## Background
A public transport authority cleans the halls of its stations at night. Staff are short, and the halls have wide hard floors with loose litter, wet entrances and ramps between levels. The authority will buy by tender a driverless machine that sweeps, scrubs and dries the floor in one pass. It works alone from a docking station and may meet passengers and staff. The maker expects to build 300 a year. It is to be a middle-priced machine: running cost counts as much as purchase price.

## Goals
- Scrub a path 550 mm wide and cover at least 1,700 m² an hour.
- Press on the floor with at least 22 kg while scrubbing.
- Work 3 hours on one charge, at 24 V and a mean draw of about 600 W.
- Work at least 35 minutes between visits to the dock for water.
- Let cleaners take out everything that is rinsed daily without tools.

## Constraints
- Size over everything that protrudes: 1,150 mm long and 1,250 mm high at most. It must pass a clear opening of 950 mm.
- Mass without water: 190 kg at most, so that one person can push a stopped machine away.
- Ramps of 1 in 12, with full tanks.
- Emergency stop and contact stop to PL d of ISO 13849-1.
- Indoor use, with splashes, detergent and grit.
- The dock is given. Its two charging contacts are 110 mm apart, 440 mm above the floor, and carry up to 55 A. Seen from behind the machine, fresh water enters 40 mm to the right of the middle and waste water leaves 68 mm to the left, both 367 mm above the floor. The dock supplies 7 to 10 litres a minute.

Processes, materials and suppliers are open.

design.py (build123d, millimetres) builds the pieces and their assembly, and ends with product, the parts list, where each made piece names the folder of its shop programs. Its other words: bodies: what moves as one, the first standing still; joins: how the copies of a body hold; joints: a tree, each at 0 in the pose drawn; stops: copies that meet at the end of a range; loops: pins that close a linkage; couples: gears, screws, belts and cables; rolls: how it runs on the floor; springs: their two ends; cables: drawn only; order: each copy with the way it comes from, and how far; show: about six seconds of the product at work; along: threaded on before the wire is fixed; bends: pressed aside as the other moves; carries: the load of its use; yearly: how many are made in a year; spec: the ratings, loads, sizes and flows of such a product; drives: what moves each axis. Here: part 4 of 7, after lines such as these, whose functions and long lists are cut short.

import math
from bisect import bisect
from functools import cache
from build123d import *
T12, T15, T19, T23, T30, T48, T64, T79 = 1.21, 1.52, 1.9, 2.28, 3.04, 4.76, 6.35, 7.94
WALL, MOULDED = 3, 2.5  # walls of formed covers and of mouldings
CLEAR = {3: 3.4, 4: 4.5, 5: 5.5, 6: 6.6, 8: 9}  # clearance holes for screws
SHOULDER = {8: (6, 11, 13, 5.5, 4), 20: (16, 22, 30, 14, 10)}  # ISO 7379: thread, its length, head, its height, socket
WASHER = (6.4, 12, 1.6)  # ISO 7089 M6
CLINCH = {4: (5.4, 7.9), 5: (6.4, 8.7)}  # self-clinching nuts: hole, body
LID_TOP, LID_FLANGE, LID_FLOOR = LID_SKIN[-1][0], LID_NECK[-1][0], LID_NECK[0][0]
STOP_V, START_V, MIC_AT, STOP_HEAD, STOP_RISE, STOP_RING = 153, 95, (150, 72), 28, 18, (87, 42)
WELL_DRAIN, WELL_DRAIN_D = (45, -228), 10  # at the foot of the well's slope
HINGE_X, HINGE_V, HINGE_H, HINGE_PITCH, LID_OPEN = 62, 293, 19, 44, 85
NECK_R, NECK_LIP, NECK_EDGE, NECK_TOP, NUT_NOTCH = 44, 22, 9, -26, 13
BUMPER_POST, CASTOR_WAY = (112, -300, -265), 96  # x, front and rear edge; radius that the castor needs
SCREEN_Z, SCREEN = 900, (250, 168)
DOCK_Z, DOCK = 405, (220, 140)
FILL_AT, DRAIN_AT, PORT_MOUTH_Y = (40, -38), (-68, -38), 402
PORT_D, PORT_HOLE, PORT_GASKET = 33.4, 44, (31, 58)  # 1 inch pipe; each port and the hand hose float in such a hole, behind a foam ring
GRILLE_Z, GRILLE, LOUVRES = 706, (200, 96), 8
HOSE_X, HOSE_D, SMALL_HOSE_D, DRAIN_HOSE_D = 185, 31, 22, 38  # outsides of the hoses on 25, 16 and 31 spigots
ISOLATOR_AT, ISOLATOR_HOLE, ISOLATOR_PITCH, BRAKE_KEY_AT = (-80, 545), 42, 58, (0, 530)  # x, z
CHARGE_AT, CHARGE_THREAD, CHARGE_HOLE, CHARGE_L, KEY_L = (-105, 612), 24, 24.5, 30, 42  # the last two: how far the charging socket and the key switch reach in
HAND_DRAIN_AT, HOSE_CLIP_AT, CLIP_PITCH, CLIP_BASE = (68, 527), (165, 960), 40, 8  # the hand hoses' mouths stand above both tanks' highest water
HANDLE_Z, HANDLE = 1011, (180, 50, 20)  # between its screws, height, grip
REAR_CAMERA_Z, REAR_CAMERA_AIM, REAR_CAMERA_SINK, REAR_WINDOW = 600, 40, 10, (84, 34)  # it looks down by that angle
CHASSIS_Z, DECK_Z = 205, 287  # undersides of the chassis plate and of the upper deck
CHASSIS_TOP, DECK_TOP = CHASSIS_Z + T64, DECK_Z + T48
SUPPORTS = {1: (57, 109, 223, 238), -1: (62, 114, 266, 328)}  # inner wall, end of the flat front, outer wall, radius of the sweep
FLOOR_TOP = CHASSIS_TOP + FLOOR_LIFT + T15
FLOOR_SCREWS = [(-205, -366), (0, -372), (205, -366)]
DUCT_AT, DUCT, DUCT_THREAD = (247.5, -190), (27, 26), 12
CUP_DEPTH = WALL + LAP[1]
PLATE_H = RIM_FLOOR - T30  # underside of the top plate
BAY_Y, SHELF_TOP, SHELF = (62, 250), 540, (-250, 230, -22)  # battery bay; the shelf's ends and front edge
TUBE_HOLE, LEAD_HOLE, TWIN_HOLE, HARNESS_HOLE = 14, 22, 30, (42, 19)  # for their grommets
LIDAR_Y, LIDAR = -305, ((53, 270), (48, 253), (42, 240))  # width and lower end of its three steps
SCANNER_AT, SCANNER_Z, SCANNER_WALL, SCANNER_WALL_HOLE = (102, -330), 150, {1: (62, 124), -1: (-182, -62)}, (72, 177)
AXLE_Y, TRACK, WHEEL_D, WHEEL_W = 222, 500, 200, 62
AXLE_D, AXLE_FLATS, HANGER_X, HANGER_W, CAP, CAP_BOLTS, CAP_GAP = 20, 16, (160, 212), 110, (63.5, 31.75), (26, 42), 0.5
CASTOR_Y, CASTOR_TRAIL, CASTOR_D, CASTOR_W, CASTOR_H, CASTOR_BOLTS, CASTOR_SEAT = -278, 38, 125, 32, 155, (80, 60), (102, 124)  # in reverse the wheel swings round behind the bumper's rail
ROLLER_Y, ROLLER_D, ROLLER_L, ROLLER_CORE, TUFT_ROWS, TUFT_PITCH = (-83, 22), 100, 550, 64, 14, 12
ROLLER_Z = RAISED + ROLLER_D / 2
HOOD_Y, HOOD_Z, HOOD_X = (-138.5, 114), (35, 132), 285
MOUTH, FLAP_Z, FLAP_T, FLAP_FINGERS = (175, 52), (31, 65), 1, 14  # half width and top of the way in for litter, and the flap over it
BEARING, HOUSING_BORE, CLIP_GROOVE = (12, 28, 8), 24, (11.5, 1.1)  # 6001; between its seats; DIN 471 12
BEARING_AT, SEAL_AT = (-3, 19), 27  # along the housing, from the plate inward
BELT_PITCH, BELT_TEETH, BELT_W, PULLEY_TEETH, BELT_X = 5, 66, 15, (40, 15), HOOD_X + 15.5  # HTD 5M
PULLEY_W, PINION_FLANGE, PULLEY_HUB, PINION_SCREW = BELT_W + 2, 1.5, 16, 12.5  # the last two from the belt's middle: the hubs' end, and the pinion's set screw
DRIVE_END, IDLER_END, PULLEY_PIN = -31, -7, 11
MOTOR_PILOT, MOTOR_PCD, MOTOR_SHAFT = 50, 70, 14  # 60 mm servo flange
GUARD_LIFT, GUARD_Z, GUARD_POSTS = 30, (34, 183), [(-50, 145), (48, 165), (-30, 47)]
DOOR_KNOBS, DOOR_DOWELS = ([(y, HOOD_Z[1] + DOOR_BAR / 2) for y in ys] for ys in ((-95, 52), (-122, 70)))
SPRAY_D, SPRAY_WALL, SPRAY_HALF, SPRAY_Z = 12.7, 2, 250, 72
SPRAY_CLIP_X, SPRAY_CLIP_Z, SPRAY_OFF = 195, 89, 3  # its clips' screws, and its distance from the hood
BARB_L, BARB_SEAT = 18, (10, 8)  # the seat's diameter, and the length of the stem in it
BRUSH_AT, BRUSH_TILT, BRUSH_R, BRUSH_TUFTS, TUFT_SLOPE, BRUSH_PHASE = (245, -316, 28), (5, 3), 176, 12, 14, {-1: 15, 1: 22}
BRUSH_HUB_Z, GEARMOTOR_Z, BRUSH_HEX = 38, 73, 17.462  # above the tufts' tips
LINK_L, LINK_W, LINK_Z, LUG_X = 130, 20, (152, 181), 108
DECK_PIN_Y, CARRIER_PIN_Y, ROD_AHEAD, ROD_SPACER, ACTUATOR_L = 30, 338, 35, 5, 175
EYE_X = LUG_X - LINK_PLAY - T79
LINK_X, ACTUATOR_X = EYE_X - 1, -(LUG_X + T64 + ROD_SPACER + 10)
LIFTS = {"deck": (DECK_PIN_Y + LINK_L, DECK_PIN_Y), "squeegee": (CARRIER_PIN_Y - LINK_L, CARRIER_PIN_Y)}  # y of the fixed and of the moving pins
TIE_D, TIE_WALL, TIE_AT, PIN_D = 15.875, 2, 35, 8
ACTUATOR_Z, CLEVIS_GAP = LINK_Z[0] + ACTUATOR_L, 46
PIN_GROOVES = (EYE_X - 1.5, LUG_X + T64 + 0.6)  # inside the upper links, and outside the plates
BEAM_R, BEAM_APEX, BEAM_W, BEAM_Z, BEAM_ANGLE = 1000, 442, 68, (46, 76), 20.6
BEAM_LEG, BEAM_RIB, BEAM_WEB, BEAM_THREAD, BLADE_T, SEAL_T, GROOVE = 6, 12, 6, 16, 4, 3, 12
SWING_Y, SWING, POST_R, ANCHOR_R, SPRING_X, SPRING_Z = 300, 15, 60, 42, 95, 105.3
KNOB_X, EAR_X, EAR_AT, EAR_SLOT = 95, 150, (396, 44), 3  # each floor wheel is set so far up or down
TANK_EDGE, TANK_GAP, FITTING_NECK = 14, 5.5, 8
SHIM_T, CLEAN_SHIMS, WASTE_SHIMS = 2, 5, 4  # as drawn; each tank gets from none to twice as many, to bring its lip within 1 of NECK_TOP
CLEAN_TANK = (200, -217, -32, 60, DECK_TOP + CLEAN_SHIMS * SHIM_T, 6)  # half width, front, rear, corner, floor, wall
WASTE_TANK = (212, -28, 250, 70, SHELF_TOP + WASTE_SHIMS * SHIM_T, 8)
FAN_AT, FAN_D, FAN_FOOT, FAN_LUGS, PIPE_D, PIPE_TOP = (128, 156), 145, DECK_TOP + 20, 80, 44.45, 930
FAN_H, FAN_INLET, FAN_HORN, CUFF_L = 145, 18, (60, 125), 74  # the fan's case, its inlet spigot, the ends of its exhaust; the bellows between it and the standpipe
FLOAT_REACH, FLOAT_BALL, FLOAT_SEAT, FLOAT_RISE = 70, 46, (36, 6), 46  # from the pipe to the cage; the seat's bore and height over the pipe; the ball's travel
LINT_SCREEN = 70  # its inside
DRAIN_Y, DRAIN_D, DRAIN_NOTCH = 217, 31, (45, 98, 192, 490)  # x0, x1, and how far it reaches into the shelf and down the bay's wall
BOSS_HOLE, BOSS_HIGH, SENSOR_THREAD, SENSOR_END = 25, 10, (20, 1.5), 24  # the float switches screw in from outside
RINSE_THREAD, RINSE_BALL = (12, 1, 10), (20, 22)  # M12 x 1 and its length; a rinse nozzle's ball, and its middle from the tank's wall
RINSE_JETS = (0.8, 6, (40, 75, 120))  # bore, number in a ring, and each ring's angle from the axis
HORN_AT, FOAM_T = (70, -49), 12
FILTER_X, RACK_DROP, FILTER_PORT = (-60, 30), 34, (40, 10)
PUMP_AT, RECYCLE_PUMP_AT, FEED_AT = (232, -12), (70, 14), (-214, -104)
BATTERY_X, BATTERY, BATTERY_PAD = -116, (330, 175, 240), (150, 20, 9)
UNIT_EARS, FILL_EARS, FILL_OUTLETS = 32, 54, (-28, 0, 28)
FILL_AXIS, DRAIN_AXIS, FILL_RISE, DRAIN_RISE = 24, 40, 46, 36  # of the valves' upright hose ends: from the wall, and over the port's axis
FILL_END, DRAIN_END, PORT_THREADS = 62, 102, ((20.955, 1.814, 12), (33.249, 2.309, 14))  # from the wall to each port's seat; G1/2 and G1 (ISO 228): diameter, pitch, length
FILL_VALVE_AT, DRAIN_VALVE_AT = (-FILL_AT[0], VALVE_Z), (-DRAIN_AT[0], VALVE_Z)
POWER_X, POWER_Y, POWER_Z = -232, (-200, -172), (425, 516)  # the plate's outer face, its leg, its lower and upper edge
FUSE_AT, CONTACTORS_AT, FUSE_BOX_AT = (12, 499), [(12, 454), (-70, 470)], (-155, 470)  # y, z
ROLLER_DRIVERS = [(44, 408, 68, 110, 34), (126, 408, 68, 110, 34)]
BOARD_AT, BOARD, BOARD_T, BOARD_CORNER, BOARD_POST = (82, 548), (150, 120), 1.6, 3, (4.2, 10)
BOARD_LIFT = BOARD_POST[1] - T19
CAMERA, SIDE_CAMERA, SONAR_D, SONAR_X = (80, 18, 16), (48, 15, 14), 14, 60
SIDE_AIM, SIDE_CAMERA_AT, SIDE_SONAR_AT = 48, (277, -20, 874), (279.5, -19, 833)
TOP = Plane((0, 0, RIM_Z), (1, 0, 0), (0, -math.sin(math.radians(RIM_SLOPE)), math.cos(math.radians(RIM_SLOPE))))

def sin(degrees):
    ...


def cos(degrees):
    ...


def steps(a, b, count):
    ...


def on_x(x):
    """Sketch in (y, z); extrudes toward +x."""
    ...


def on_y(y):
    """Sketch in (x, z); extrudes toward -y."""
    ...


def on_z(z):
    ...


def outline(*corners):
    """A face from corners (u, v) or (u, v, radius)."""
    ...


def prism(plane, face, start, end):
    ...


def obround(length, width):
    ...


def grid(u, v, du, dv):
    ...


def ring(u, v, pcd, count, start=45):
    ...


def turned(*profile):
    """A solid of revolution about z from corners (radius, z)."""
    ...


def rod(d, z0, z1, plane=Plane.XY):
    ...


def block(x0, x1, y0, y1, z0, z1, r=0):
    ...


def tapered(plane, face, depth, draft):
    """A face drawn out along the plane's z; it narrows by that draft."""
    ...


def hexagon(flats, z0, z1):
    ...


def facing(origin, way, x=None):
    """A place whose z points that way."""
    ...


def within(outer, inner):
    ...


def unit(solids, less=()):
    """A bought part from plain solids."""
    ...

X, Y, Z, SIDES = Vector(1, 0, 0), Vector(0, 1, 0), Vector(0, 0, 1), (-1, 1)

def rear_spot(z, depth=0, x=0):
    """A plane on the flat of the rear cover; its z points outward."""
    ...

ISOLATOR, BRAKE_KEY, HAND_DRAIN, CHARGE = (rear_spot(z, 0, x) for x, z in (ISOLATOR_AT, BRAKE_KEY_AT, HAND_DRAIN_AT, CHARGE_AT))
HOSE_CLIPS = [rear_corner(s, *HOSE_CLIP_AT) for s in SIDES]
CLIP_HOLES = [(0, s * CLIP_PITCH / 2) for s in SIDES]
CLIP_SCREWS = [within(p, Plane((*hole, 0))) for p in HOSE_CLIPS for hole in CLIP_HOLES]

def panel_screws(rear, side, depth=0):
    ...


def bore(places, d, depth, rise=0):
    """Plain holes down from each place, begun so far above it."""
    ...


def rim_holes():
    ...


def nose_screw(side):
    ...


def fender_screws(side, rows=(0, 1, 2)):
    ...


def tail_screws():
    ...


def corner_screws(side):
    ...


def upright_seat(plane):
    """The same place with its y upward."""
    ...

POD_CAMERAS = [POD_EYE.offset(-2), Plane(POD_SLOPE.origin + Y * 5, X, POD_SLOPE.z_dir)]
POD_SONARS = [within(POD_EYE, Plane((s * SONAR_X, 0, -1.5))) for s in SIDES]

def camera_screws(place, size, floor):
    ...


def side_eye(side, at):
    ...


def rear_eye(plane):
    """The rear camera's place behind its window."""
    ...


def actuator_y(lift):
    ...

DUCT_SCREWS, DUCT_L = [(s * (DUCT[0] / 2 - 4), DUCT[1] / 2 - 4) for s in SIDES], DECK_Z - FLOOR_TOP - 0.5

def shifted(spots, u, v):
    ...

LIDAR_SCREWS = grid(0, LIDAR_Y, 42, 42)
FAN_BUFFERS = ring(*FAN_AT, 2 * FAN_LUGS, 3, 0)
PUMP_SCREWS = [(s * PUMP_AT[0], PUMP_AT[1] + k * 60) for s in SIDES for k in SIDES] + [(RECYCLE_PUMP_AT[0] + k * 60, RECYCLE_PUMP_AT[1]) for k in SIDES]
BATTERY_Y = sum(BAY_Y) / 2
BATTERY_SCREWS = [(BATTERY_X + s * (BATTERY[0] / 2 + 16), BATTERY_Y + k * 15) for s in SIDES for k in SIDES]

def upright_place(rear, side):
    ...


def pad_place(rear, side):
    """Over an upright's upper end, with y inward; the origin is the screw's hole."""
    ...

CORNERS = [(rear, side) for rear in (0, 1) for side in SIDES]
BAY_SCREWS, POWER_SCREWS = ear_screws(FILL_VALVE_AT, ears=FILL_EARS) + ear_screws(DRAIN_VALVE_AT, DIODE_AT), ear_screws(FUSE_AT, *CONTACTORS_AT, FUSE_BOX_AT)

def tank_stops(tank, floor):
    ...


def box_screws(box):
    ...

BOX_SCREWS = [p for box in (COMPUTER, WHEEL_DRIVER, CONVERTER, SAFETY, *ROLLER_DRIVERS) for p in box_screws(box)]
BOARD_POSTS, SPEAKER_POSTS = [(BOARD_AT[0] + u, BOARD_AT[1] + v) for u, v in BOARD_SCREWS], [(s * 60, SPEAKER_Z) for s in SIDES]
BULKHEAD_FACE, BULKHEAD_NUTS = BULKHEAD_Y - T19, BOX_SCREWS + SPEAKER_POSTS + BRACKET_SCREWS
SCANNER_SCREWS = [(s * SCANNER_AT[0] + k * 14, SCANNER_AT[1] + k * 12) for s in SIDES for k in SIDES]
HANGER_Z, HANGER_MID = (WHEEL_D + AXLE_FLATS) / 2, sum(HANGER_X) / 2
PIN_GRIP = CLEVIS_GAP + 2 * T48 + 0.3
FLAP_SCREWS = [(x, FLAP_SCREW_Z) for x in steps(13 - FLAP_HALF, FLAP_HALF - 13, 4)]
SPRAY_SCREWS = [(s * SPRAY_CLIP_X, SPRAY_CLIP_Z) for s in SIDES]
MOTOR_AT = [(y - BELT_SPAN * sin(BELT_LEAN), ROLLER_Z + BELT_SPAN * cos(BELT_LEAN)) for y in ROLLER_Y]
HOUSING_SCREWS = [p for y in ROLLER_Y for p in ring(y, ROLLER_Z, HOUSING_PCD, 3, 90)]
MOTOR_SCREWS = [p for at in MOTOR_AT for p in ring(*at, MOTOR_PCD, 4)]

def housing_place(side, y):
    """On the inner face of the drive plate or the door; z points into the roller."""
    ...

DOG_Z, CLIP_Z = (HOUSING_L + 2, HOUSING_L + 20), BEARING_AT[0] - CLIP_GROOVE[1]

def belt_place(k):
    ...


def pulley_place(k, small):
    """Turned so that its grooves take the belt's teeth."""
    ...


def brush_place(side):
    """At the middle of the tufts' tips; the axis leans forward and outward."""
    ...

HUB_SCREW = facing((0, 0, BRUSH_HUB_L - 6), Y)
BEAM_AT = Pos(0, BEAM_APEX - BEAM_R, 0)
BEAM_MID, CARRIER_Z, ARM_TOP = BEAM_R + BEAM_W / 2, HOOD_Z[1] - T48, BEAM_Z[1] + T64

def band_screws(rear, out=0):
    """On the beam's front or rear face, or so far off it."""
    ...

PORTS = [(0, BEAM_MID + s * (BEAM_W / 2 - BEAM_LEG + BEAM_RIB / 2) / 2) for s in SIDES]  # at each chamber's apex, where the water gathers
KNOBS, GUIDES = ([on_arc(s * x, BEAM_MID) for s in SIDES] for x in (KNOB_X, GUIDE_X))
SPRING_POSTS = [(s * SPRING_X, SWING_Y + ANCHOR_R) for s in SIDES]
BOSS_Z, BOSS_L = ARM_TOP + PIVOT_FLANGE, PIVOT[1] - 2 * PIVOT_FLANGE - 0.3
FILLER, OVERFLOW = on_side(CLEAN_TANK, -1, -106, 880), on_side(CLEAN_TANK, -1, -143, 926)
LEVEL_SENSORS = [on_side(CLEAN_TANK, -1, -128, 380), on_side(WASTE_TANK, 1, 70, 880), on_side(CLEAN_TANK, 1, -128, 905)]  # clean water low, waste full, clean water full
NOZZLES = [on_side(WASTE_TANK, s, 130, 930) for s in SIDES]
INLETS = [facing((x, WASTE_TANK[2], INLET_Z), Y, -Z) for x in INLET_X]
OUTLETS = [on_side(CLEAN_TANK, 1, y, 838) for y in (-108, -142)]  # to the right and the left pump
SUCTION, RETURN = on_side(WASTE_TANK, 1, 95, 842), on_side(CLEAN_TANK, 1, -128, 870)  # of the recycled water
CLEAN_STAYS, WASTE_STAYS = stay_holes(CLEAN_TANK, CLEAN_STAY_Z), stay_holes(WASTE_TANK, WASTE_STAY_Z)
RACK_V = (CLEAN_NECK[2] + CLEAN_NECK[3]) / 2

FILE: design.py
@cache
def make_ring(inside, outside, high):
    return unit([rod(outside, 0, high)], [rod(inside, -1, high + 1)])


def make_spring(coil, fitted):
    outer, wire, *_ = coil
    return make_ring(outer - 2 * wire, outer, fitted)


def make_castor_plate():
    return unit([block(-50, 50, -42.5, 42.5, -3, 0, 8), rod(64, -9, -3), rod(16, -18, -9)], bore([Plane((*p, 0)) for p in grid(0, 0, *CASTOR_BOLTS)], CLEAR[8], 4))


def make_castor_fork():
    axle, half = CASTOR_D / 2 - CASTOR_H, CASTOR_W / 2 + 3
    leg = outline((-26, -17), (34, -17), (CASTOR_TRAIL + 13, axle - 11, 11), (CASTOR_TRAIL - 9, axle - 11, 11))
    hub = facing((0, CASTOR_TRAIL, axle), X)
    return unit([rod(68, -18, -9), prism(on_x(0), leg, half, half + 3), prism(on_x(0), leg, -half - 3, -half), rod(10, -half - 9, half + 9, hub), *(hub * hexagon(16, a, a + 6) for a in (half + 3, -half - 9))], [rod(16, -19, -8)])


def make_castor_wheel():
    r, w = CASTOR_D / 2, CASTOR_W / 2
    return unit([turned((5, -w - 2.8), (14, -w - 2.8), (16, -6), (46, -6), (48, -w), (r - 4, -w, 3), (r + 0.35, 0, 22), (r - 4, w, 3), (48, w), (46, 6), (16, 6), (14, w + 2.8), (5, w + 2.8))])


def make_lidar():
    (w, z0), (d1, z1), (d2, z2) = LIDAR
    return unit([block(-w / 2, w / 2, -w / 2, w / 2, z0 - DECK_Z, 0, 4), turned((0, z0 - DECK_Z), (d1 / 2, z0 - DECK_Z), (d1 / 2 - 0.5, z1 - DECK_Z), (d2 / 2, z1 - DECK_Z), (d2 / 2 - 0.5, z2 - DECK_Z, 3), (0, z2 - DECK_Z))],
                bore([Plane((x, y - LIDAR_Y, 0)) for x, y in LIDAR_SCREWS], 3, 8))


def make_scanner():
    return unit([block(-19, 19, -19, 19, 0, 21, 4), turned((0, 21), (16.5, 21), (16.5, 37, 2), (0, 37))], bore([facing((s * 14, s * 12, 0), -Z) for s in SIDES], 3, 8))


def make_camera(size):
    long, high, deep = size
    return unit([prism(Plane.XY, obround(long, high), -deep, 0)], bore([Plane((f * long, 0, 0)) for f in (-0.27, 0.12, 0.25)], high / 2.4, 0.8) + bore([facing((s * long / 4, 0, -deep), -Z) for s in SIDES], 3, 7))


def make_sonar():
    return unit([turned((0, -0.5), (2, -0.5), (2, 0), (4.5, 0), (4.5, -1), (SONAR_D / 2, -1), (SONAR_D / 2, -14), (0, -14))])


def make_side_sensor():
    return unit([block(-15, 15, 0, 15, 4, 18)], [rod(6, -1, 0.8, facing((s * 6, 0, 11), Y)) for s in SIDES])


def make_box(box):
    """A finned case on a base with two ears, and a row of sockets along its lower edge."""
    x, z, w, h, deep = box
    fins = [block(u - 2.5, u + 2.5, -h / 2 - 1, h / 2 + 1, deep - 7, deep) for u in steps(9 - w / 2, w / 2 - 9, int(w / 11))]
    sockets = block(5 - w / 2, w / 2 - 5, -h / 2 - 1, -h / 2 + 7, 8, 20)
    return unit([block(-w / 2, w / 2, -h / 2 - 12, h / 2 + 12, 0, 2, 4), block(-w / 2, w / 2, -h / 2, h / 2, 2, deep, 3)], [fins, sockets, bore([Plane((u - x, v - z, 2)) for u, v in box_screws(box)], CLEAR[4], 3)])


def eared(*solids, ears=UNIT_EARS):
    """A unit on a base with two screw ears."""
    return unit([block(-ears - 7, ears + 7, -14, 14, 0, 3, 5), *solids], bore([Plane((s * ears, 0, 3)) for s in SIDES], CLEAR[4], 4))


def make_contactor():
    return eared(rod(50, 3, 52), *(Pos(s * 13, 0) * rod(8, 52, 66) for s in SIDES))


def make_fuse():
    return eared(block(-25, 25, -14, 14, 3, 24, 3), *(Pos(s * 15, 0) * rod(8, 24, 36) for s in SIDES))


def make_isolator():
    """It lies behind a panel whose outer face is z = 0; its studs are under a shroud."""
    flange, back = ISOLATOR_PITCH / 2 + 7, -WALL - 32
    return unit([block(-flange, flange, -25, 25, -WALL - 8, -WALL, 6), block(-23, 23, -23, 23, back, -WALL, 6), rod(ISOLATOR_HOLE - 1, -WALL, 2), *(Pos(0, s * 13) * rod(8, back - 12, back) for s in SIDES)],
                [rod(12, -12, 3), *bore([Plane((s * ISOLATOR_PITCH / 2, 0, -WALL)) for s in SIDES], 4, 8)])


def make_isolator_knob():
    return unit([rod(12, -12, 2.2), rod(36, 2.2, 8), block(-5, 5, -17, 17, 8, 26, 4)])


def make_brake_key():
    return unit([turned((0, 3), (8.5, 3), (9.5, 0), (8, 0), (8, -KEY_L), (0, -KEY_L))], [block(-0.8, 0.8, -4, 4, -10, 4)])


def make_charge_socket():
    """With its cap on."""
    r = CHARGE_THREAD / 2
    return unit([turned((0, 12), (13, 12, 2), (13, 3), (16, 3), (16, 0), (r, 0), (r, -14), (9, -14), (9, -CHARGE_L), (0, -CHARGE_L))])


def make_grille():
    """Its louvres fall outward."""
    w, h = (size / 2 - 0.5 for size in GRILLE)
    pitch = (2 * h - 4) / LOUVRES
    louvres = [prism(on_x(0), outline((v, 3), (v + 2, 3), (v + 2 + 1.2 * pitch, -11), (v + 1.2 * pitch, -11)), -w, w) for v in steps(3 - h - pitch, h - 1 - pitch, LOUVRES)]
    throat = block(2 - w, w - 2, 2 - h, h - 2, -12, 4, 6)
    return unit([block(-w - 8, w + 8, -h - 8, h + 8, 0, 3, 14), block(-w, w, -h, h, -11, 0, 8)], [throat - louvres])


def make_handle():
    span, high, grip = HANDLE
    bow = outline((-span / 2 - 9, 0), (9 - span / 2, 0), (9 - span / 2, high - 14, 10), (span / 2 - 9, high - 14, 10), (span / 2 - 9, 0), (span / 2 + 9, 0), (span / 2 + 9, high, 26), (-span / 2 - 9, high, 26))
    bar = prism(Plane.XZ, bow, -grip / 2, grip / 2)
    return unit([bar.fillet(4, [e for e in bar.edges() if abs(abs((e @ 0.5).Y) - grip / 2) < 0.01 and (e @ 0.5).Z > 1])], bore([facing((s * span / 2, 0, 0), -Z) for s in SIDES], 6, 14))


CLIP_AXIS = CLIP_BASE + HOSE_D / 2 + 1


def make_hose_clip():
    along = facing((0, 0, CLIP_AXIS), Y)
    base = block(-7, 7, -CLIP_PITCH / 2 - 8, CLIP_PITCH / 2 + 8, 0, CLIP_BASE, 5)
    return unit([base, rod(HOSE_D + 5, -10, 10, along)], [rod(HOSE_D, -11, 11, along), block(-12, 12, -11, 11, CLIP_AXIS, 60), *bore([facing((*p, 0), -Z) for p in CLIP_HOLES], 4, 6.5)])


def make_hose_cap():
    """A cuff with a screw cap, on the end of a hand drain hose; it stands in the clip."""
    return unit([rod(HOSE_D, -22, 34), hexagon(HOSE_D + 5, 34, 52)], [rod(25, -23, 46)])


def port_length(end):
    return PORT_MOUTH_Y - BAY_Y[1] - T23 - end


def make_fill_port():
    """Screwed into the fill valve; the dock's soft nozzle seals in its cone."""
    (d, _, reach), r, long = PORT_THREADS[0], PORT_D / 2, port_length(FILL_END)
    return unit([turned((6, -reach), (d / 2, -reach), (d / 2, 0), (12.5, 0), (12.5, long - 42), (r, long - 32), (r, long), (r - 1.5, long), (6, long - 20))])


def make_drain_port():
    """Screwed into the drain valve."""
    (d, _, reach), r, long, hole = PORT_THREADS[1], PORT_D / 2, port_length(DRAIN_END), DRAIN_D / 2 - 2.5
    return unit([turned((hole, -reach), (d / 2, -reach), (d / 2, 0), (r, 0), (r, long - 1), (r - 1, long), (hole, long)), hexagon(36, 0, 8)], [rod(2 * hole, -1, 9)])


def make_fuse_box():
    return eared(block(-25, 25, -42, 42, 3, 34, 4))


DIODE_STUDS = [(15, 0), (-15, 0), (0, 16)]  # in from the dock, out, in from the charging socket


def make_diode():
    return eared(block(-25, 25, -25, 25, 3, 26, 3), *(Pos(*p) * rod(8, 26, 38) for p in DIODE_STUDS))


def make_barb():
    """Pushed in by hand; its O-ring is drawn as squeezed, and grips the seat."""
    d, reach = BARB_SEAT
    r, seal = d / 2 - 0.1, d / 2 + 0.05
    return unit([turned((2, -reach), (r - 0.5, -reach), (r, 0.5 - reach), (r, -5.5), (seal, -5.2), (seal, -4.2), (r, -3.9), (r, 0), (3, 0), (3, 9), (3.5, 9), (3, 13), (3.5, 13), (2.6, BARB_L), (2, BARB_L)), hexagon(13, 0, 4)], [rod(4, -1, 5)])


def make_spray_clip():
    """Its origin is its screw on the hood's face; its jaws open forward."""
    drop, out = SPRAY_Z - SPRAY_CLIP_Z, SPRAY_OFF + SPRAY_D / 2
    along = facing((0, drop, out), X)
    return unit([block(-6, 6, drop - 5, 6, 0, SPRAY_OFF, 2), rod(SPRAY_D + 4, -6, 6, along)], [rod(SPRAY_D, -7, 7, along), block(-7, 7, drop - 5.6, drop + 5.6, out, 30), rod(CLEAR[4], -1, 4)])


def port_socket(k, end):
    d, _, reach = PORT_THREADS[k]
    return rod(d, end - reach - 1, end)


def make_drain_valve():
    """An elbow from above, the ball with its motor over it, and a G1 socket to the rear."""
    pipe, ball = facing((0, 0, DRAIN_AXIS), Y), (DRAIN_AXIS + 22, DRAIN_END - 6)
    body = eared(block(-20, 20, -20, 20, 3, DRAIN_AXIS + 22, 8), block(-24, 24, -24, 24, *ball, 10), rod(42, ball[1], DRAIN_END), block(-20, 20, 24, 58, ball[0] + 2, ball[1], 5), rod(DRAIN_D, 0, DRAIN_RISE, pipe))
    return unit([body], [rod(DRAIN_D - 5, 0, DRAIN_RISE, pipe), rod(DRAIN_D - 5.4, DRAIN_AXIS - 14, DRAIN_END), port_socket(1, DRAIN_END)])


def make_drain_tee():
    """Its socket takes the floor elbow; the run goes on to the hand drain hose, and the branch down to the valve."""
    branch, r = facing((0, 0, DRAIN_AXIS + T23), X), DRAIN_D / 2
    return unit([turned((0, 0), (r + 3, 0), (r + 3, 16), (r, 19), (r, 58), (12.5, 61), (12.5, 84), (0, 84)), rod(DRAIN_D, 0, 38, branch)],
                [turned((0, 0), (r + 0.05, 0), (r + 0.05, 12), (r - 2.5, 12), (r - 2.5, 56), (10, 60), (10, 84), (0, 84)), rod(DRAIN_D - 5, 0, 39, branch)])


def make_fill_valve():
    """One G1/2 inlet from the dock; one coil opens the way to the clean tank, the other to the two rinse nozzles."""
    pipes = [facing((x, 0, FILL_AXIS), Y) for x in FILL_OUTLETS]
    body = eared(block(-46, 46, -24, 24, 3, 48, 6), *(block(x - 14, x + 14, -20, 20, 48, 84, 4) for x in (-31, 31)), rod(30, 48, FILL_END), *(rod(16, 0, FILL_RISE, p) for p in pipes), ears=FILL_EARS)
    return unit([body], [port_socket(0, FILL_END), rod(11.5, FILL_AXIS, FILL_END), rod(12, -34, 34, facing((0, 0, FILL_AXIS), X)), *(rod(11, 0, FILL_RISE + 1, p) for p in pipes)])


def make_battery():
    """Its gauge's socket lies between the poles."""
    x, y, z = BATTERY
    return unit([block(-x / 2, x / 2, -y / 2, y / 2, 0, z, 8), *(rod(12, 0, 8, facing((-x / 2, v, z - 45), -X)) for v in (-45, 0, 45))], [block(-x / 2 - 1, -x / 2 + 20, -40, 40, z - 110, z - 85)])


def make_fan():
    r, spigot, (low, high) = FAN_D / 2 - 4, PIPE_D / 2, FAN_HORN
    feet = outline(*((*p, 9) for p in ring(0, 0, 2 * FAN_LUGS + 36, 3, 0)))
    body = turned((0, 0), (46, 0), (50, 8), (50, low + 10), (r, low + 20), (r, FAN_H - 8), (r - 8, FAN_H), (spigot, FAN_H), (spigot, FAN_H + FAN_INLET), (spigot - 2, FAN_H + FAN_INLET), (spigot - 2, FAN_H - 25), (0, FAN_H - 25))
    return unit([body, prism(Plane.XY, feet, 0, 4), Pos(*HORN_AT) * rod(36, low, high)], [Pos(*HORN_AT) * rod(31, low - 1, high - 15), *bore([Plane((*p, 4)) for p in ring(0, 0, 2 * FAN_LUGS, 3, 0)], CLEAR[5], 5)])


def make_fan_cuff():
    """A bellows with a clip at each end. It takes up the tank's play and its shims, and leaves the fan free on its buffers; its upper lip leads the pipe in."""
    r, top = PIPE_D / 2, CUFF_L
    folds = [(r + 3 + 5 * (k % 2), z) for k, z in enumerate(steps(20, top - 30, 6))]
    wall = turned((r, 0), (r + 3, 0), *folds, (r + 3, top - 4), (r + 5, top), (r + 3, top), (r, top - 4), *((u - 3, z) for u, z in folds[::-1]))
    clips = [solid for z in (4, top - 17) for solid in (rod(PIPE_D + 8, z, z + 9) - rod(PIPE_D + 5, z, z + 9), block(-10, 12, -r - 12, -r - 3.5, z, z + 9, 2))]
    return unit([wall, *clips])


def make_buffer():
    return unit([rod(18, 0, 20), rod(5, -6, 0)], [rod(5, 13, 21)])


def make_pump():
    along = facing((0, 0, 27), Y)
    return unit([block(-20, 20, -68, 68, 0, 4, 8), block(-14, 14, -45, 40, 4, 14), rod(42, -15, 50, along), block(-23, 23, -50, -15, 4, 54, 6), *(Pos(s * 11, -33) * rod(8, 54, 70) for s in SIDES)], bore([Plane((0, s * 60, 4)) for s in SIDES], CLEAR[5], 5))


def make_fitting(d, inside=0, drop=None, neck=FITTING_NECK):
    """An elbow that is welded into a tank's wall and points along x."""
    drop = drop or d / 2 + 11
    arm = facing((0, 0, drop), X)
    return unit([rod(d - 0.1, -neck - inside, 0), rod(d + 12, 0, 4), rod(d, 4, drop + d / 2 + 1), rod(d, 0, d + 14, arm)], [rod(d - 5, -neck - inside - 1, drop + 4), rod(d - 5, 0, d + 15, arm)])


ELBOW_THREAD_END = RINSE_THREAD[2] + 2 - FITTING_NECK


def make_small_elbow():
    """Its inner end is tapped M12 x 1; in the waste tank it takes a rinse nozzle."""
    return unit([make_fitting(16)], [rod(RINSE_THREAD[0], -FITTING_NECK - 1, ELBOW_THREAD_END)])


def make_rinse_nozzle():
    """A spray ball that is screwed in through the tank's mouth. It throws the dock's water at the walls, above the highest level."""
    (d, _, long), (ball, out), (jet, count, angles) = RINSE_THREAD, RINSE_BALL, RINSE_JETS
    middle = Pos(0, 0, out)
    jets = [middle * Rot(0, 0, a + k * 180 / count) * Rot(0, tilt, 0) * rod(jet, 0, ball) for k, tilt in enumerate(angles) for a in steps(0, 360, count)[:-1]]
    return unit([rod(d, -long, out), hexagon(17, 0, 6), middle * Solid.make_sphere(ball / 2)], [rod(d - 4, -long - 1, out), middle * Solid.make_sphere(ball / 2 - 1.5), *jets])


def make_strainer(size, outlets, foot=0):
    """A weighted mesh on the end of its tubes, which lift it out through the tank's mouth to be rinsed. The pickup's foot keeps its mesh above the sludge."""
    d, high = size
    slots = [Rot(0, 0, a) * block(-d, d, -d / 9, d / 9, foot + 4, high - 8) for a in (0, 45, 90, 135)]
    return unit([rod(d, 0, high), *(Pos(0, y) * rod(8, high, high + 12) for y in outlets)], [rod(d - 4, foot + 4, high - 8), *slots, *(Pos(0, y) * rod(5, high - 9, high + 13) for y in outlets)])


def make_tube_union():
    return unit([rod(15.9, -FITTING_NECK, 0), rod(28, 0, 4), rod(8, -FITTING_NECK - 12, 18)], [rod(5, -30, 30)])


def make_well_drain():
    """Bonded under the rim's floor; its tail leans forward, past the clean tank."""
    knee = Vector(0, 0, -4)
    pipe = lambda d: [rod(d, -4, 0), Pos(knee) * Solid.make_sphere(d / 2 + 0.2), rod(d, 0, 25, facing(knee, (0, -1, -1)))]
    return unit([rod(WELL_DRAIN_D + 8, -1.5, 0), *pipe(WELL_DRAIN_D + 3)], [*pipe(WELL_DRAIN_D), block(-10, 10, -10, 10, 0, 10)])


def make_sensor_boss():
    return unit([rod(BOSS_HOLE - 0.1, -FITTING_NECK, 0), rod(BOSS_HOLE + 10, 0, BOSS_HIGH)], [rod(SENSOR_THREAD[0], -FITTING_NECK - 1, BOSS_HIGH + 1)])


def make_level_sensor():
    """Its float passes through the boss, and its head seats on it with a gasket."""
    return unit([rod(SENSOR_THREAD[0], -2, BOSS_HIGH), hexagon(27, BOSS_HIGH, BOSS_HIGH + 7), rod(10, BOSS_HIGH + 7, SENSOR_END), rod(8, -30, -2), rod(15, -62, -28)])


BALL_DROP = math.sqrt(FLOAT_BALL ** 2 - FLOAT_SEAT[0] ** 2) / 2 + FLOAT_RISE  # of its middle, at rest under the seat
BALL_AT = (FAN_AT[0] - FLOAT_REACH, FAN_AT[1], PIPE_TOP + FLOAT_SEAT[1] - BALL_DROP)


def make_float_valve():
    """A return bend on the standpipe, whose mouth faces down into a cage. Rising water lifts the ball against that mouth, before it can pass the bend. With its wing clip loose, it lifts off to be rinsed."""
    grip, way, seat, cage = PIPE_D / 2, FLOAT_SEAT[0] / 2, FLOAT_SEAT[1], FLOAT_BALL / 2 + 1.5
    floor = seat - BALL_DROP - FLOAT_BALL / 2
    bend = Solid.revolve(Face(Wire.make_circle(way + 3, on_z(seat)), [Wire.make_circle(way, on_z(seat))]), 180, Axis((-FLOAT_REACH / 2, 0, seat), -Y))
    socket = turned((grip, -18), (grip + 3, -18), (grip + 3, seat), (way, seat), (way, 0), (grip, 0))
    basket = turned((way, seat), (way, seat + 3), (cage + 3, seat + 3), (cage + 3, floor - 3), (0, floor - 3), (0, floor), (cage, floor), (cage, seat))
    slots = [Rot(0, 0, a) * block(-40, 40, -9, 9, floor, seat - 5) for a in (0, 60, 120)]
    rim = LINT_SCREEN / 2 + 0.05
    collar = turned((cage + 1, seat - 3), (rim - 0.5, seat - 3), (rim, seat - 2), (rim, seat + 3), (cage + 1, seat + 3))
    clip = [turned((grip + 2, -15), (grip + 4, -15), (grip + 4, -6), (grip + 2, -6)), block(-4, 4, -grip - 16, -grip - 3, -15, -6), block(-12, 12, -grip - 24, -grip - 15, -12, -9, 3)]
    return unit([socket, bend, *clip, Pos(-FLOAT_REACH, 0) * (basket - slots + collar)])


def make_float_screen():
    """A cup of fine mesh that pushes onto the valve's collar; it keeps lint, hair and spray from the seat and the fan. Only its frame is drawn."""
    r, top = LINT_SCREEN / 2, FLOAT_SEAT[1] + 3
    floor = FLOAT_SEAT[1] - BALL_DROP - FLOAT_BALL / 2 - 5
    panes = [Rot(0, 0, a) * block(-r - 3, r + 3, -7, 7, floor + 4, top - 9) for a in steps(0, 180, 6)[:-1]]
    return unit([Pos(-FLOAT_REACH, 0) * (turned((r, top), (r + 1.5, top), (r + 1.5, floor - 1.5), (0, floor - 1.5), (0, floor), (r, floor)) - panes)])


def make_float_ball():
    return unit([Solid.make_sphere(FLOAT_BALL / 2)])


def make_cartridge():
    """A bowl with the element in it, under a head with an inlet and an outlet."""
    reach, high = FILTER_PORT
    ports = facing((0, 0, high), X)
    return unit([rod(52, -210, 0), turned((0, 0), (31, 0), (31, 20, 4), (10, 24), (10, 30), (0, 30)), rod(8, -reach, reach, ports)], [rod(5, 20, reach, ports), rod(5, -reach, -20, ports)])

def make_screen():
    w, h = SCREEN
    return unit([block(-w / 2 - 8, w / 2 + 8, -h / 2 - 8, h / 2 + 8, 0, 4, 10), block(1 - w / 2, w / 2 - 1, 1 - h / 2, h / 2 - 1, -18, 0, 8)], [block(-109, 109, -68, 68, 3.4, 5)])


def make_speaker():
    return unit([block(-66, 66, -9, 9, 0, 3, 4), block(-52, 52, -20, 20, 0, 26, 6)], [prism(Plane.XY, obround(92, 32), 23, 27), *bore([Plane((x, 0, 3)) for x, _ in SPEAKER_POSTS], CLEAR[4], 4)])


def make_stop_body():
    return unit([rod(24, 0, 4.5), rod(16, -12, 0), block(-7.5, 7.5, -2.7, 2.7, -28, -12)], [rod(10, -8, 5)])


def make_stop_head():
    return unit([turned((0, -5), (5, -5), (5, 7.5), (STOP_HEAD / 2 - 1.5, 7.5), (STOP_HEAD / 2, STOP_RISE, 1.5), (0, STOP_RISE))])


def make_start_button():
    return unit([turned((0, 1), (6, 1), (6, 1.6), (8.5, 1.6), (9.2, 0), (8, 0), (8, -22), (0, -22))])


def make_knob(thread, long, d, stem):
    lobes = [Pos(*p) * rod(d / 4, stem - 1, stem + 15) for p in ring(0, 0, d * 1.08, 6)]
    return unit([rod(thread, -long, 0), rod(thread * 2.2, 0, stem), rod(d, stem, stem + 13)], lobes)


# ---------------------------------------------------------------- standard parts; a screw's origin lies under its head
@cache
def make_button_screw(d, long):
    rim, high = {3: (2.85, 1.65), 4: (3.8, 2.2), 5: (4.75, 2.75), 6: (5.25, 3.3)}[d]
    return unit([turned((0, -long), (d / 2, -long), (d / 2, 0), (rim, 0), (rim, high * 0.2), (rim * 0.8, high * 0.65), (rim * 0.45, high), (0, high))], [hexagon({3: 2, 4: 2.5, 5: 3, 6: 4}[d], high * 0.35, 5)])


@cache
def make_flat_screw(d, long):
    return unit([turned((0, -long), (d / 2, -long), (d / 2, -0.62 * d), (1.12 * d, 0), (0, 0))], [hexagon(0.63 * d, -0.45 * d, 1)])


def make_set_screw(d, long):
    return unit([turned((0, -long), (0.38 * d, -long), (d / 2, 0.5 - long), (d / 2, 0), (0, 0))], [hexagon(d / 2, -2.3, 1)])


def make_dowel(d, long):
    lead = d / 10
    return unit([turned((0, 0), (d / 2 - lead, 0), (d / 2, lead), (d / 2, long - lead), (d / 2 - lead, long), (0, long))])


def ball_track(d):
    return Pos(0, 0, BEARING[2] / 2) * Solid.make_torus((BEARING[0] + BEARING[1]) / 4, d / 2)


def make_outer_ring():
    """With its two seals."""
    return unit([rod(BEARING[1], 0, BEARING[2])], [rod(17.1, -1, 9), rod(23, 1, BEARING[2] - 1), ball_track(4.8)])


def make_inner_ring():
    """With its balls and cage as one ring."""
    return unit([rod(17, 0, BEARING[2]), ball_track(4.76)], [rod(BEARING[0], -1, 9)])


def make_seal():
    return unit([turned((14.03, 0), (14.03, 6), (13, 6), (13, 1.5), (10, 1.5), (9.5, 5), (8, 4.5), (9.5, 0))])


def make_bolt(d, long):
    return unit([rod(d, -long, 0), hexagon(13, 0, 5.3)])


@cache
def make_tapping_screw(long):
    return unit([turned((0, -long), (0.4, -long), (2.1, 3.4 - long), (2.1, 0), (4, 0), (4, 2), (2.6, 3.5), (0, 3.5))], [block(-2, 2, -0.5, 0.5, 1.5, 4), block(-0.5, 0.5, -2, 2, 1.5, 4)])


@cache
def make_nut(d, flats, high):
    return unit([hexagon(flats, 0, high)], [rod(d, -1, high + 1)])


@cache
def make_shoulder_screw(d, long):
    """The shoulder's end lies on z = 0."""
    thread, reach, head, high, key = SHOULDER[d]
    return unit([rod(thread, -reach, 0), rod(d - 0.02, 0, long), rod(head, long, long + high)], [hexagon(key, long + high * 0.4, long + high + 1)])


@cache
def make_bush(d, outside, long, flange, thick=1):
    """Sold oversize, for a press fit in an H7 seat."""
    return unit([rod(outside + 0.06, thick - long, 0), rod(flange, 0, thick)], [rod(d + 0.04, -long, 2)])


@cache
def make_clinch_nut(d):
    hole, body = CLINCH[d]
    return unit([rod(body, 0, 2), rod(hole, -0.9, 0)], [rod(d, -1, 3)])


def make_spring_pin(d, long):
    return unit([turned((0.3 * d, 0), (d / 2 - 0.3, 0), (d / 2, 0.7), (d / 2, long - 0.7), (d / 2 - 0.3, long), (0.3 * d, long))], [block(-0.2, 0.2, 0, d, -1, long + 1)])


def make_standoff(thread, long, flats):
    return unit([hexagon(flats, 0, long), rod(thread, -2 * thread, 0)], [rod(thread, long - 2 * thread, long + 1)])


def make_grommet(hole, bore, panel):
    """Its groove takes the panel, whose face lies on z = 0; its tapered lip snaps through."""
    r, flange = hole / 2, hole / 2 + 2
    return unit([turned((bore / 2, 2), (flange, 2, 0.8), (flange, 0), (r, 0), (r, -panel), (r + 0.5, -panel), (r - 0.5, -panel - 2), (bore / 2, -panel - 2))])


def make_oval_grommet(panel):
    face = lambda grow: obround(HARNESS_HOLE[0] + 2 * grow, HARNESS_HOLE[1] + 2 * grow)
    return unit([prism(Plane.XY, face(1), 0, 2), prism(Plane.XY, face(0), -panel, 0), tapered(facing((0, 0, -panel), -Z, X), face(0.5), 2, 26)], [prism(Plane.XY, face(-1.5), -panel - 3, 3)])


def make_clip(groove, outside, thick):
    return unit([rod(outside, 0, thick)], [rod(groove, -1, 2), block(-groove * 0.3, groove * 0.3, 0, outside, -1, 2)])


# ---------------------------------------------------------------- where each copy stands
def upright(spots, z, way=1):
    return [facing((*p, z), Z * way, X) for p in spots]


def on_top(spots, h, way=1):
    return [within(TOP, p) for p in upright(spots, h, way)]


def sideways(spots, x, way):
    """Spots (y, z) on the plane x, facing to the right (1) or to the left (-1)."""
    return [facing((x, *p), X * way, Y) for p in spots]


def on_bulkhead(spots, out=0):
    return [facing((x, BULKHEAD_FACE - out, z), -Y, X) for x, z in spots]


def on_bay(spots, out=0):
    return [facing((x, BAY_Y[1] + T23 + out, z), Y, -X) for x, z in spots]


def on_power(spots, out=0):
    return sideways(spots, POWER_X - out, -1)


def backward(places):
    return [Plane(p.origin, p.x_dir, -p.z_dir) for p in places]


def on_beam(places):
    return [Plane(BEAM_AT * p.location) for p in places]


def inside(places, *local):
    return [within(p, q) for p in places for q in local]


def raised(places, by):
    return [p.offset(by) for p in places]


def plate_pair(x, t, y=0):
    """Two plates of thickness t whose inner faces lie at x and -x."""
    return sideways([(y, 0)], -x - t, 1) + sideways([(y, 0)], x, 1)


def clevis_lugs(lift):
    return [p for x in (-CLEVIS_GAP / 2 - T48, CLEVIS_GAP / 2) for p in sideways([(actuator_y(lift), 0)], ACTUATOR_X + x, 1)]


def links(inner, z):
    return [p for lift in LIFTS for x in (-inner - T79, inner) for p in sideways([(sum(LIFTS[lift]) / 2, z)], x, 1)]


def pin_clips(pins, groove):
    """Each is open toward the front."""
    return [facing((s * (groove + 0.1), y, z), X * s, Z * s) for y, z in pins for s in SIDES]


WHEELS = [facing((s * TRACK / 2, AXLE_Y, WHEEL_D / 2), X * s, Z) for s in SIDES]
AXLE_BOLTS = [p for s in SIDES for p in grid(s * HANGER_MID, AXLE_Y, *CAP_BOLTS)]
CASTOR = Plane((0, CASTOR_Y, CASTOR_H))
LINK_PINS = [(y, z) for lift in LIFTS for y in LIFTS[lift] for z in LINK_Z]
CLEVISES = [facing((ACTUATOR_X + PIN_GRIP / 2 - 0.15, actuator_y(lift), ACTUATOR_Z), X, Y) for lift in LIFTS]
ROD_SEATS = sideways([(actuator_y(lift), LINK_Z[0]) for lift in LIFTS], -LUG_X - T64, -1)
HOUSINGS = [housing_place(s, y) for y in ROLLER_Y for s in SIDES]
PULLEYS, PINIONS = ([pulley_place(k, small) for k in (0, 1)] for small in (0, 1))
STUBS = {s: [facing((s * HOOD_X, y, ROLLER_Z), -X * s, p.x_dir) for y, p in zip(ROLLER_Y, PULLEYS)] for s in SIDES}
BRUSHES = [brush_place(s) for s in SIDES]
SPINDLES = [Plane(p.location * Rot(0, 0, BRUSH_PHASE[s])) for s, p in zip(SIDES, BRUSHES)]
BEAM_ENDS = on_beam([facing((s * BEAM_MID * sin(BEAM_ANGLE), BEAM_MID * cos(BEAM_ANGLE), 0), (s * cos(BEAM_ANGLE), -sin(BEAM_ANGLE), 0), (sin(BEAM_ANGLE), s * cos(BEAM_ANGLE), 0)) for s in SIDES])
EARS = [p for s in SIDES for p in sideways([EAR_AT], s * EAR_X, s)]
ROLLER_AXLES = on_beam(upright(GUIDES, BEAM_Z[1])) + raised(EARS, WASHER[2])
HINGES = on_top([(s * HINGE_X, HINGE_V) for s in SIDES], HINGE_H)
SPRAY_Y = HOOD_Y[0] - SPRAY_OFF - SPRAY_D / 2
SPRAY_CLIPS = [facing((x, HOOD_Y[0], z), -Y, X) for x, z in SPRAY_SCREWS]
STOP = on_top([(0, STOP_V)], LID_TOP)
SIDE_EYES = [side_eye(s, SIDE_CAMERA_AT) for s in SIDES]
REAR_EYE = rear_eye(rear_spot(REAR_CAMERA_Z))
FILL_PORT, DRAIN_PORT = on_bay([FILL_VALVE_AT], FILL_END) + on_bay([DRAIN_VALVE_AT], DRAIN_END)
DRAIN_TEE = facing((DRAIN_VALVE_AT[0], BAY_Y[1], WASTE_TANK[4] - DRAIN_D / 2 - 11), Y, -Z)
HOSE_CAPS = inside(HOSE_CLIPS, facing((0, -4, CLIP_AXIS), Y, X))
CUPS = [p for corner in CORNERS for p in panel_screws(*corner, CUP_DEPTH + 0.1)]
COVER_SEATS, POST_SEATS, SHORT_POST_SEATS = ([p for s in SIDES for p in fender_screws(s, [row])] for row in range(3))
COVER_SEATS += tail_screws() + corner_screws(-1) + corner_screws(1)
SPRING_L, LOAD_L = SPRING_X - PIN_D, CHASSIS_Z - HOOD_Z[1]

AT = {
    # frame
    "Support wall": [on_x(-SUPPORTS[-1][0] - T30), on_x(SUPPORTS[1][0])],
    "Front upright": [upright_place(0, s) for s in SIDES],
    "Rear upright": [upright_place(1, s) for s in SIDES],
    "Pad": [pad_place(*corner) for corner in CORNERS],
    "Hanger": upright([(s * HANGER_MID, AXLE_Y) for s in SIDES], HANGER_Z),
    "Gusset": [p for s in SIDES for x in (HANGER_MID, HANGER_X[1] - T48 / 2) for p in sideways([(AXLE_Y, 0)], s * x, 1)],
    "Bumper post": plate_pair(BUMPER_POST[0] - T48 / 2, T48),
    "Pivot plate": plate_pair(LUG_X, T64),
    "Clevis lug": clevis_lugs("deck"), "Tall clevis lug": clevis_lugs("squeegee"),
    "Tank stop": tank_stops(CLEAN_TANK, DECK_TOP) + tank_stops(WASTE_TANK, SHELF_TOP),
    "Cover bracket": [upright_seat(p) for p in raised(COVER_SEATS, -WALL - 0.03)],
    "Fender post": [upright_seat(p) for p in raised(POST_SEATS, -WALL - 0.1)],
    "Short fender post": [upright_seat(p) for p in raised(SHORT_POST_SEATS, -WALL - 0.1)],
    "Nose bracket": [upright_seat(nose_screw(s).offset(-WALL)) for s in SIDES],
    "Top plate screw": backward([pad_place(*corner).offset(-T48) for corner in CORNERS]),
    "Top plate nut": on_top(rim_holes(), PLATE_H, -1) + [pad_place(*corner).offset(T30) for corner in CORNERS],
    "Bulkhead nut": backward(on_bulkhead(BULKHEAD_NUTS, -T19)),
    "Bay nut": backward(on_bay(BAY_SCREWS, -T23)),
    "Floor standoff": upright(FLOOR_SCREWS, CHASSIS_TOP),
    "Floor screw": upright(FLOOR_SCREWS, FLOOR_TOP),
    "Duct screw": upright(shifted(DUCT_SCREWS, *DUCT_AT), DECK_TOP),
    "Battery stop": [Plane((BATTERY_X + s * BATTERY[0] / 2, BATTERY_Y, DECK_TOP), X * s, Z) for s in SIDES],
    "Battery screw": upright(BATTERY_SCREWS, DECK_TOP + T23),
    "Battery pad": [facing((BATTERY_X, y, DECK_TOP + 110), -Y * s, X) for s, y in zip(SIDES, BAY_Y)] + upright([(BATTERY_X, BATTERY_Y)], SHELF_TOP - T23, -1),
    # running gear
    "Hub stator": WHEELS, "Hub rotor": WHEELS, "Hub tyre": WHEELS,
    "Hub bearing": inside(WHEELS, on_z(-28), on_z(14)),
    "Hub brake": raised(WHEELS, -15),
    "Axle cap": upright([(s * HANGER_MID, AXLE_Y) for s in SIDES], HANGER_Z - CAP_GAP),
    "Axle bolt": upright(AXLE_BOLTS, HANGER_Z - CAP_GAP - CAP[1], -1),
    "Axle nut": upright(AXLE_BOLTS, HANGER_Z + T48),
    "Castor bolt": upright(grid(0, CASTOR_Y, *CASTOR_BOLTS), CASTOR_H - 3, -1),
    "Castor nut": upright(grid(0, CASTOR_Y, *CASTOR_BOLTS), CASTOR_H + T48),
    # lifts
    "Link": links(LINK_X, LINK_Z[0]), "Turnbuckle": links(EYE_X, LINK_Z[1]),
    "Link bush": [facing((s * (LINK_X + T79), y, LINK_Z[0]), X * s, Y) for lift in LIFTS for s in SIDES for y in LIFTS[lift]],
    "Link pin": sideways(LINK_PINS, 0, -1),
    "Link clip": pin_clips(LINK_PINS, PIN_GROOVES[1]), "Eye clip": pin_clips(LINK_PINS[1::2], PIN_GROOVES[0]),
    "Tie tube": sideways([(fixed + math.copysign(TIE_AT, moving - fixed), LINK_Z[0]) for fixed, moving in LIFTS.values()], 0, 1),
    "Lift lug": [p for lift in LIFTS for p in plate_pair(LUG_X, T64, LIFTS[lift][1])],
    "Actuator": upright([(ACTUATOR_X, actuator_y(lift)) for lift in LIFTS], ACTUATOR_Z),
    "Actuator rod": upright([(ACTUATOR_X, actuator_y(lift)) for lift in LIFTS], ACTUATOR_Z),
    "Actuator pin": CLEVISES,
    "E-clip": raised(CLEVISES, -PIN_GRIP - 1),
    "Rod spacer": ROD_SEATS,
    "Rod screw": raised(ROD_SEATS, ROD_SPACER),
    # brush deck
    "Bearing housing": HOUSINGS,
    "Housing screw": [p for s in SIDES for p in sideways(HOUSING_SCREWS, s * (HOOD_X + T30), s)],
    "Outer ring": inside(HOUSINGS, *map(on_z, BEARING_AT)),
    "Inner ring": inside(HOUSINGS, *map(on_z, BEARING_AT)),
    "Bearing spacer": raised(HOUSINGS, BEARING_AT[0] + BEARING[2]),
    "Shaft seal": raised(HOUSINGS, SEAL_AT),
    "Circlip": raised(HOUSINGS, CLIP_Z + 0.08),
    "Drive shaft": STUBS[1], "Idler shaft": STUBS[-1],
    "Roller": raised(STUBS[1], HOOD_X),
    "Pulley": PULLEYS, "Pinion": PINIONS,
    "Pulley pin": inside(PULLEYS, facing((-12, 0, PULLEY_PIN), X)),
    "Pinion screw": inside(PINIONS, facing((MOTOR_SHAFT / 2 + 5, 0, PINION_SCREW), X)),
    "Belt": [belt_place(k) for k in (0, 1)],
    "Roller motor": sideways(MOTOR_AT, HOOD_X, 1),
    "Roller rotor": raised(PINIONS, HOOD_X - BELT_X),
    "Motor screw": sideways(MOTOR_SCREWS, HOOD_X + T30, 1),
    "Guard standoff": sideways(GUARD_POSTS, HOOD_X + T30, 1),
    "Guard nut": sideways(GUARD_POSTS, HOOD_X, -1),
    "Guard screw": sideways(GUARD_POSTS, HOOD_X + T30 + GUARD_LIFT + T12, 1),
    "Door knob": sideways(DOOR_KNOBS, -HOOD_X - T30, -1),
    "Door dowel": sideways(DOOR_DOWELS, T64 - HOOD_X, -1),
    "Flap screw": [facing((x, HOOD_Y[0] - FLAP_T - T15, z), -Y, X) for x, z in FLAP_SCREWS],
    "Barb": [facing((s * SPRAY_HALF, SPRAY_Y, SPRAY_Z), X * s, Y) for s in SIDES],
    "Spray clip": SPRAY_CLIPS, "Spray clip screw": raised(SPRAY_CLIPS, SPRAY_OFF),
    "Brush arm": BRUSHES,
    "Gearmotor": inside(BRUSHES, *upright([(0, 0)], GEARMOTOR_Z, -1)),
    "Gearmotor screw": inside(BRUSHES, *upright(ring(0, 0, 28, 4), GEARMOTOR_Z - T48, -1)),
    "Gearmotor shaft": inside(SPINDLES, facing((0, 0, GEARMOTOR_Z), -Z, Y)),
    "Brush hub": raised(SPINDLES, BRUSH_HUB_Z),
    "Hub screw": inside(raised(SPINDLES, BRUSH_HUB_Z), HUB_SCREW.offset(9)),
    "Side brush": SPINDLES,
    "Brush screw": inside(SPINDLES, *upright([(0, 0)], BRUSH_HUB_Z - 4, -1)),
    # squeegee
    "Swing bush": upright([(0, SWING_Y)], BOSS_Z, -1) + upright([(0, SWING_Y)], BOSS_Z + BOSS_L),
    "Spring post": upright(SPRING_POSTS, CARRIER_Z, -1),
    "Post nut": upright(SPRING_POSTS, CARRIER_Z + T48),
    "Arm nut": upright([(0, SWING_Y + ANCHOR_R)], BEAM_Z[1], -1) + backward(raised(EARS, -T64)),
    "Centring spring": [facing((s * PIN_D / 2, SWING_Y + ANCHOR_R, SPRING_Z), X * s, Y) for s in SIDES],
    "Beam knob": on_beam(upright(KNOBS, ARM_TOP)),
    "Band screw": on_beam(band_screws(0, BLADE_T + T15) + band_screws(1, BLADE_T + T15)),
    "End seal": raised(BEAM_ENDS, SEAL_T / 2),
    "Spigot": on_beam([Plane((*p, 0), X * s, Z) for s, p in zip(SIDES, PORTS)]),
    "Guide roller": raised(ROLLER_AXLES[:2], 0.3), "Floor wheel": raised(ROLLER_AXLES[2:], 0.3), "Wheel washer": EARS,
    "Roller screw": ROLLER_AXLES,
    # water and air
    "Small elbow": [FILLER, OVERFLOW, *NOZZLES], "Large elbow": INLETS, "Sensor boss": LEVEL_SENSORS, "Level sensor": LEVEL_SENSORS,
    "Tube union": [*OUTLETS, RETURN, SUCTION], "Rinse nozzle": backward(raised(NOZZLES, -FITTING_NECK)),
    "Tank stay": CLEAN_STAYS[len(CLEAN_STAYS) // 2:], "Waste tank stay": WASTE_STAYS[len(WASTE_STAYS) // 2:],
    "Clean tank shim": [on_z(DECK_TOP + k * SHIM_T) for k in range(CLEAN_SHIMS)],
    "Waste tank shim": [on_z(SHELF_TOP + k * SHIM_T) for k in range(WASTE_SHIMS)],
    "Hose clip": HOSE_CLIPS, "Hose cap": HOSE_CAPS, "Hose clip screw": backward(raised(CLIP_SCREWS, -WALL - 0.08)),
    "Port gasket": backward([within(rear_spot(DOCK_Z), Plane((*p, 0))) for p in (FILL_AT, DRAIN_AT)] + [HAND_DRAIN.offset(-WALL)]),
    "Cartridge": on_top([(x, RACK_V) for x in FILTER_X], NECK_TOP + T12 - RACK_DROP),
    "Buffer": upright(FAN_BUFFERS, DECK_TOP),
    "Fan screw": upright(FAN_BUFFERS, FAN_FOOT + 4),
    "Silencer pad": [on_y(BAY_Y[0] + FOAM_T), on_y(BAY_Y[1])],
    "Pump": upright([(s * PUMP_AT[0], PUMP_AT[1]) for s in SIDES], DECK_TOP) + [facing((*RECYCLE_PUMP_AT, DECK_TOP), Z, Y)],
    "Pump screw": upright(PUMP_SCREWS, DECK_TOP + 4),
    "Unit screw": on_power(POWER_SCREWS, 3) + on_bay(BAY_SCREWS, 3),
    "Contactor": on_power(CONTACTORS_AT),
    # electronics and sensors
    "Roller driver": on_bulkhead([box[:2] for box in ROLLER_DRIVERS]),
    "Box screw": on_bulkhead(BOX_SCREWS, 2),
    "Speaker screw": on_bulkhead(SPEAKER_POSTS, 3),
    "Board standoff": on_bulkhead(BOARD_POSTS, -T19),
    "Board screw": on_bulkhead(BOARD_POSTS, BOARD_LIFT + BOARD_T),
    "Lidar screw": upright(LIDAR_SCREWS, DECK_TOP),
    "Scanner": upright([(s * SCANNER_AT[0], SCANNER_AT[1]) for s in SIDES], SCANNER_Z),
    "Scanner screw": upright(SCANNER_SCREWS, SCANNER_Z - T23, -1),
    "Camera": POD_CAMERAS, "Side camera": SIDE_EYES,
    "Camera screw": [s for p in POD_CAMERAS for s in camera_screws(p, CAMERA, T23)] + [s for p in SIDE_EYES for s in camera_screws(p, SIDE_CAMERA, MOULDED)],
    "Sonar": POD_SONARS + [side_eye(s, SIDE_SONAR_AT) for s in SIDES],
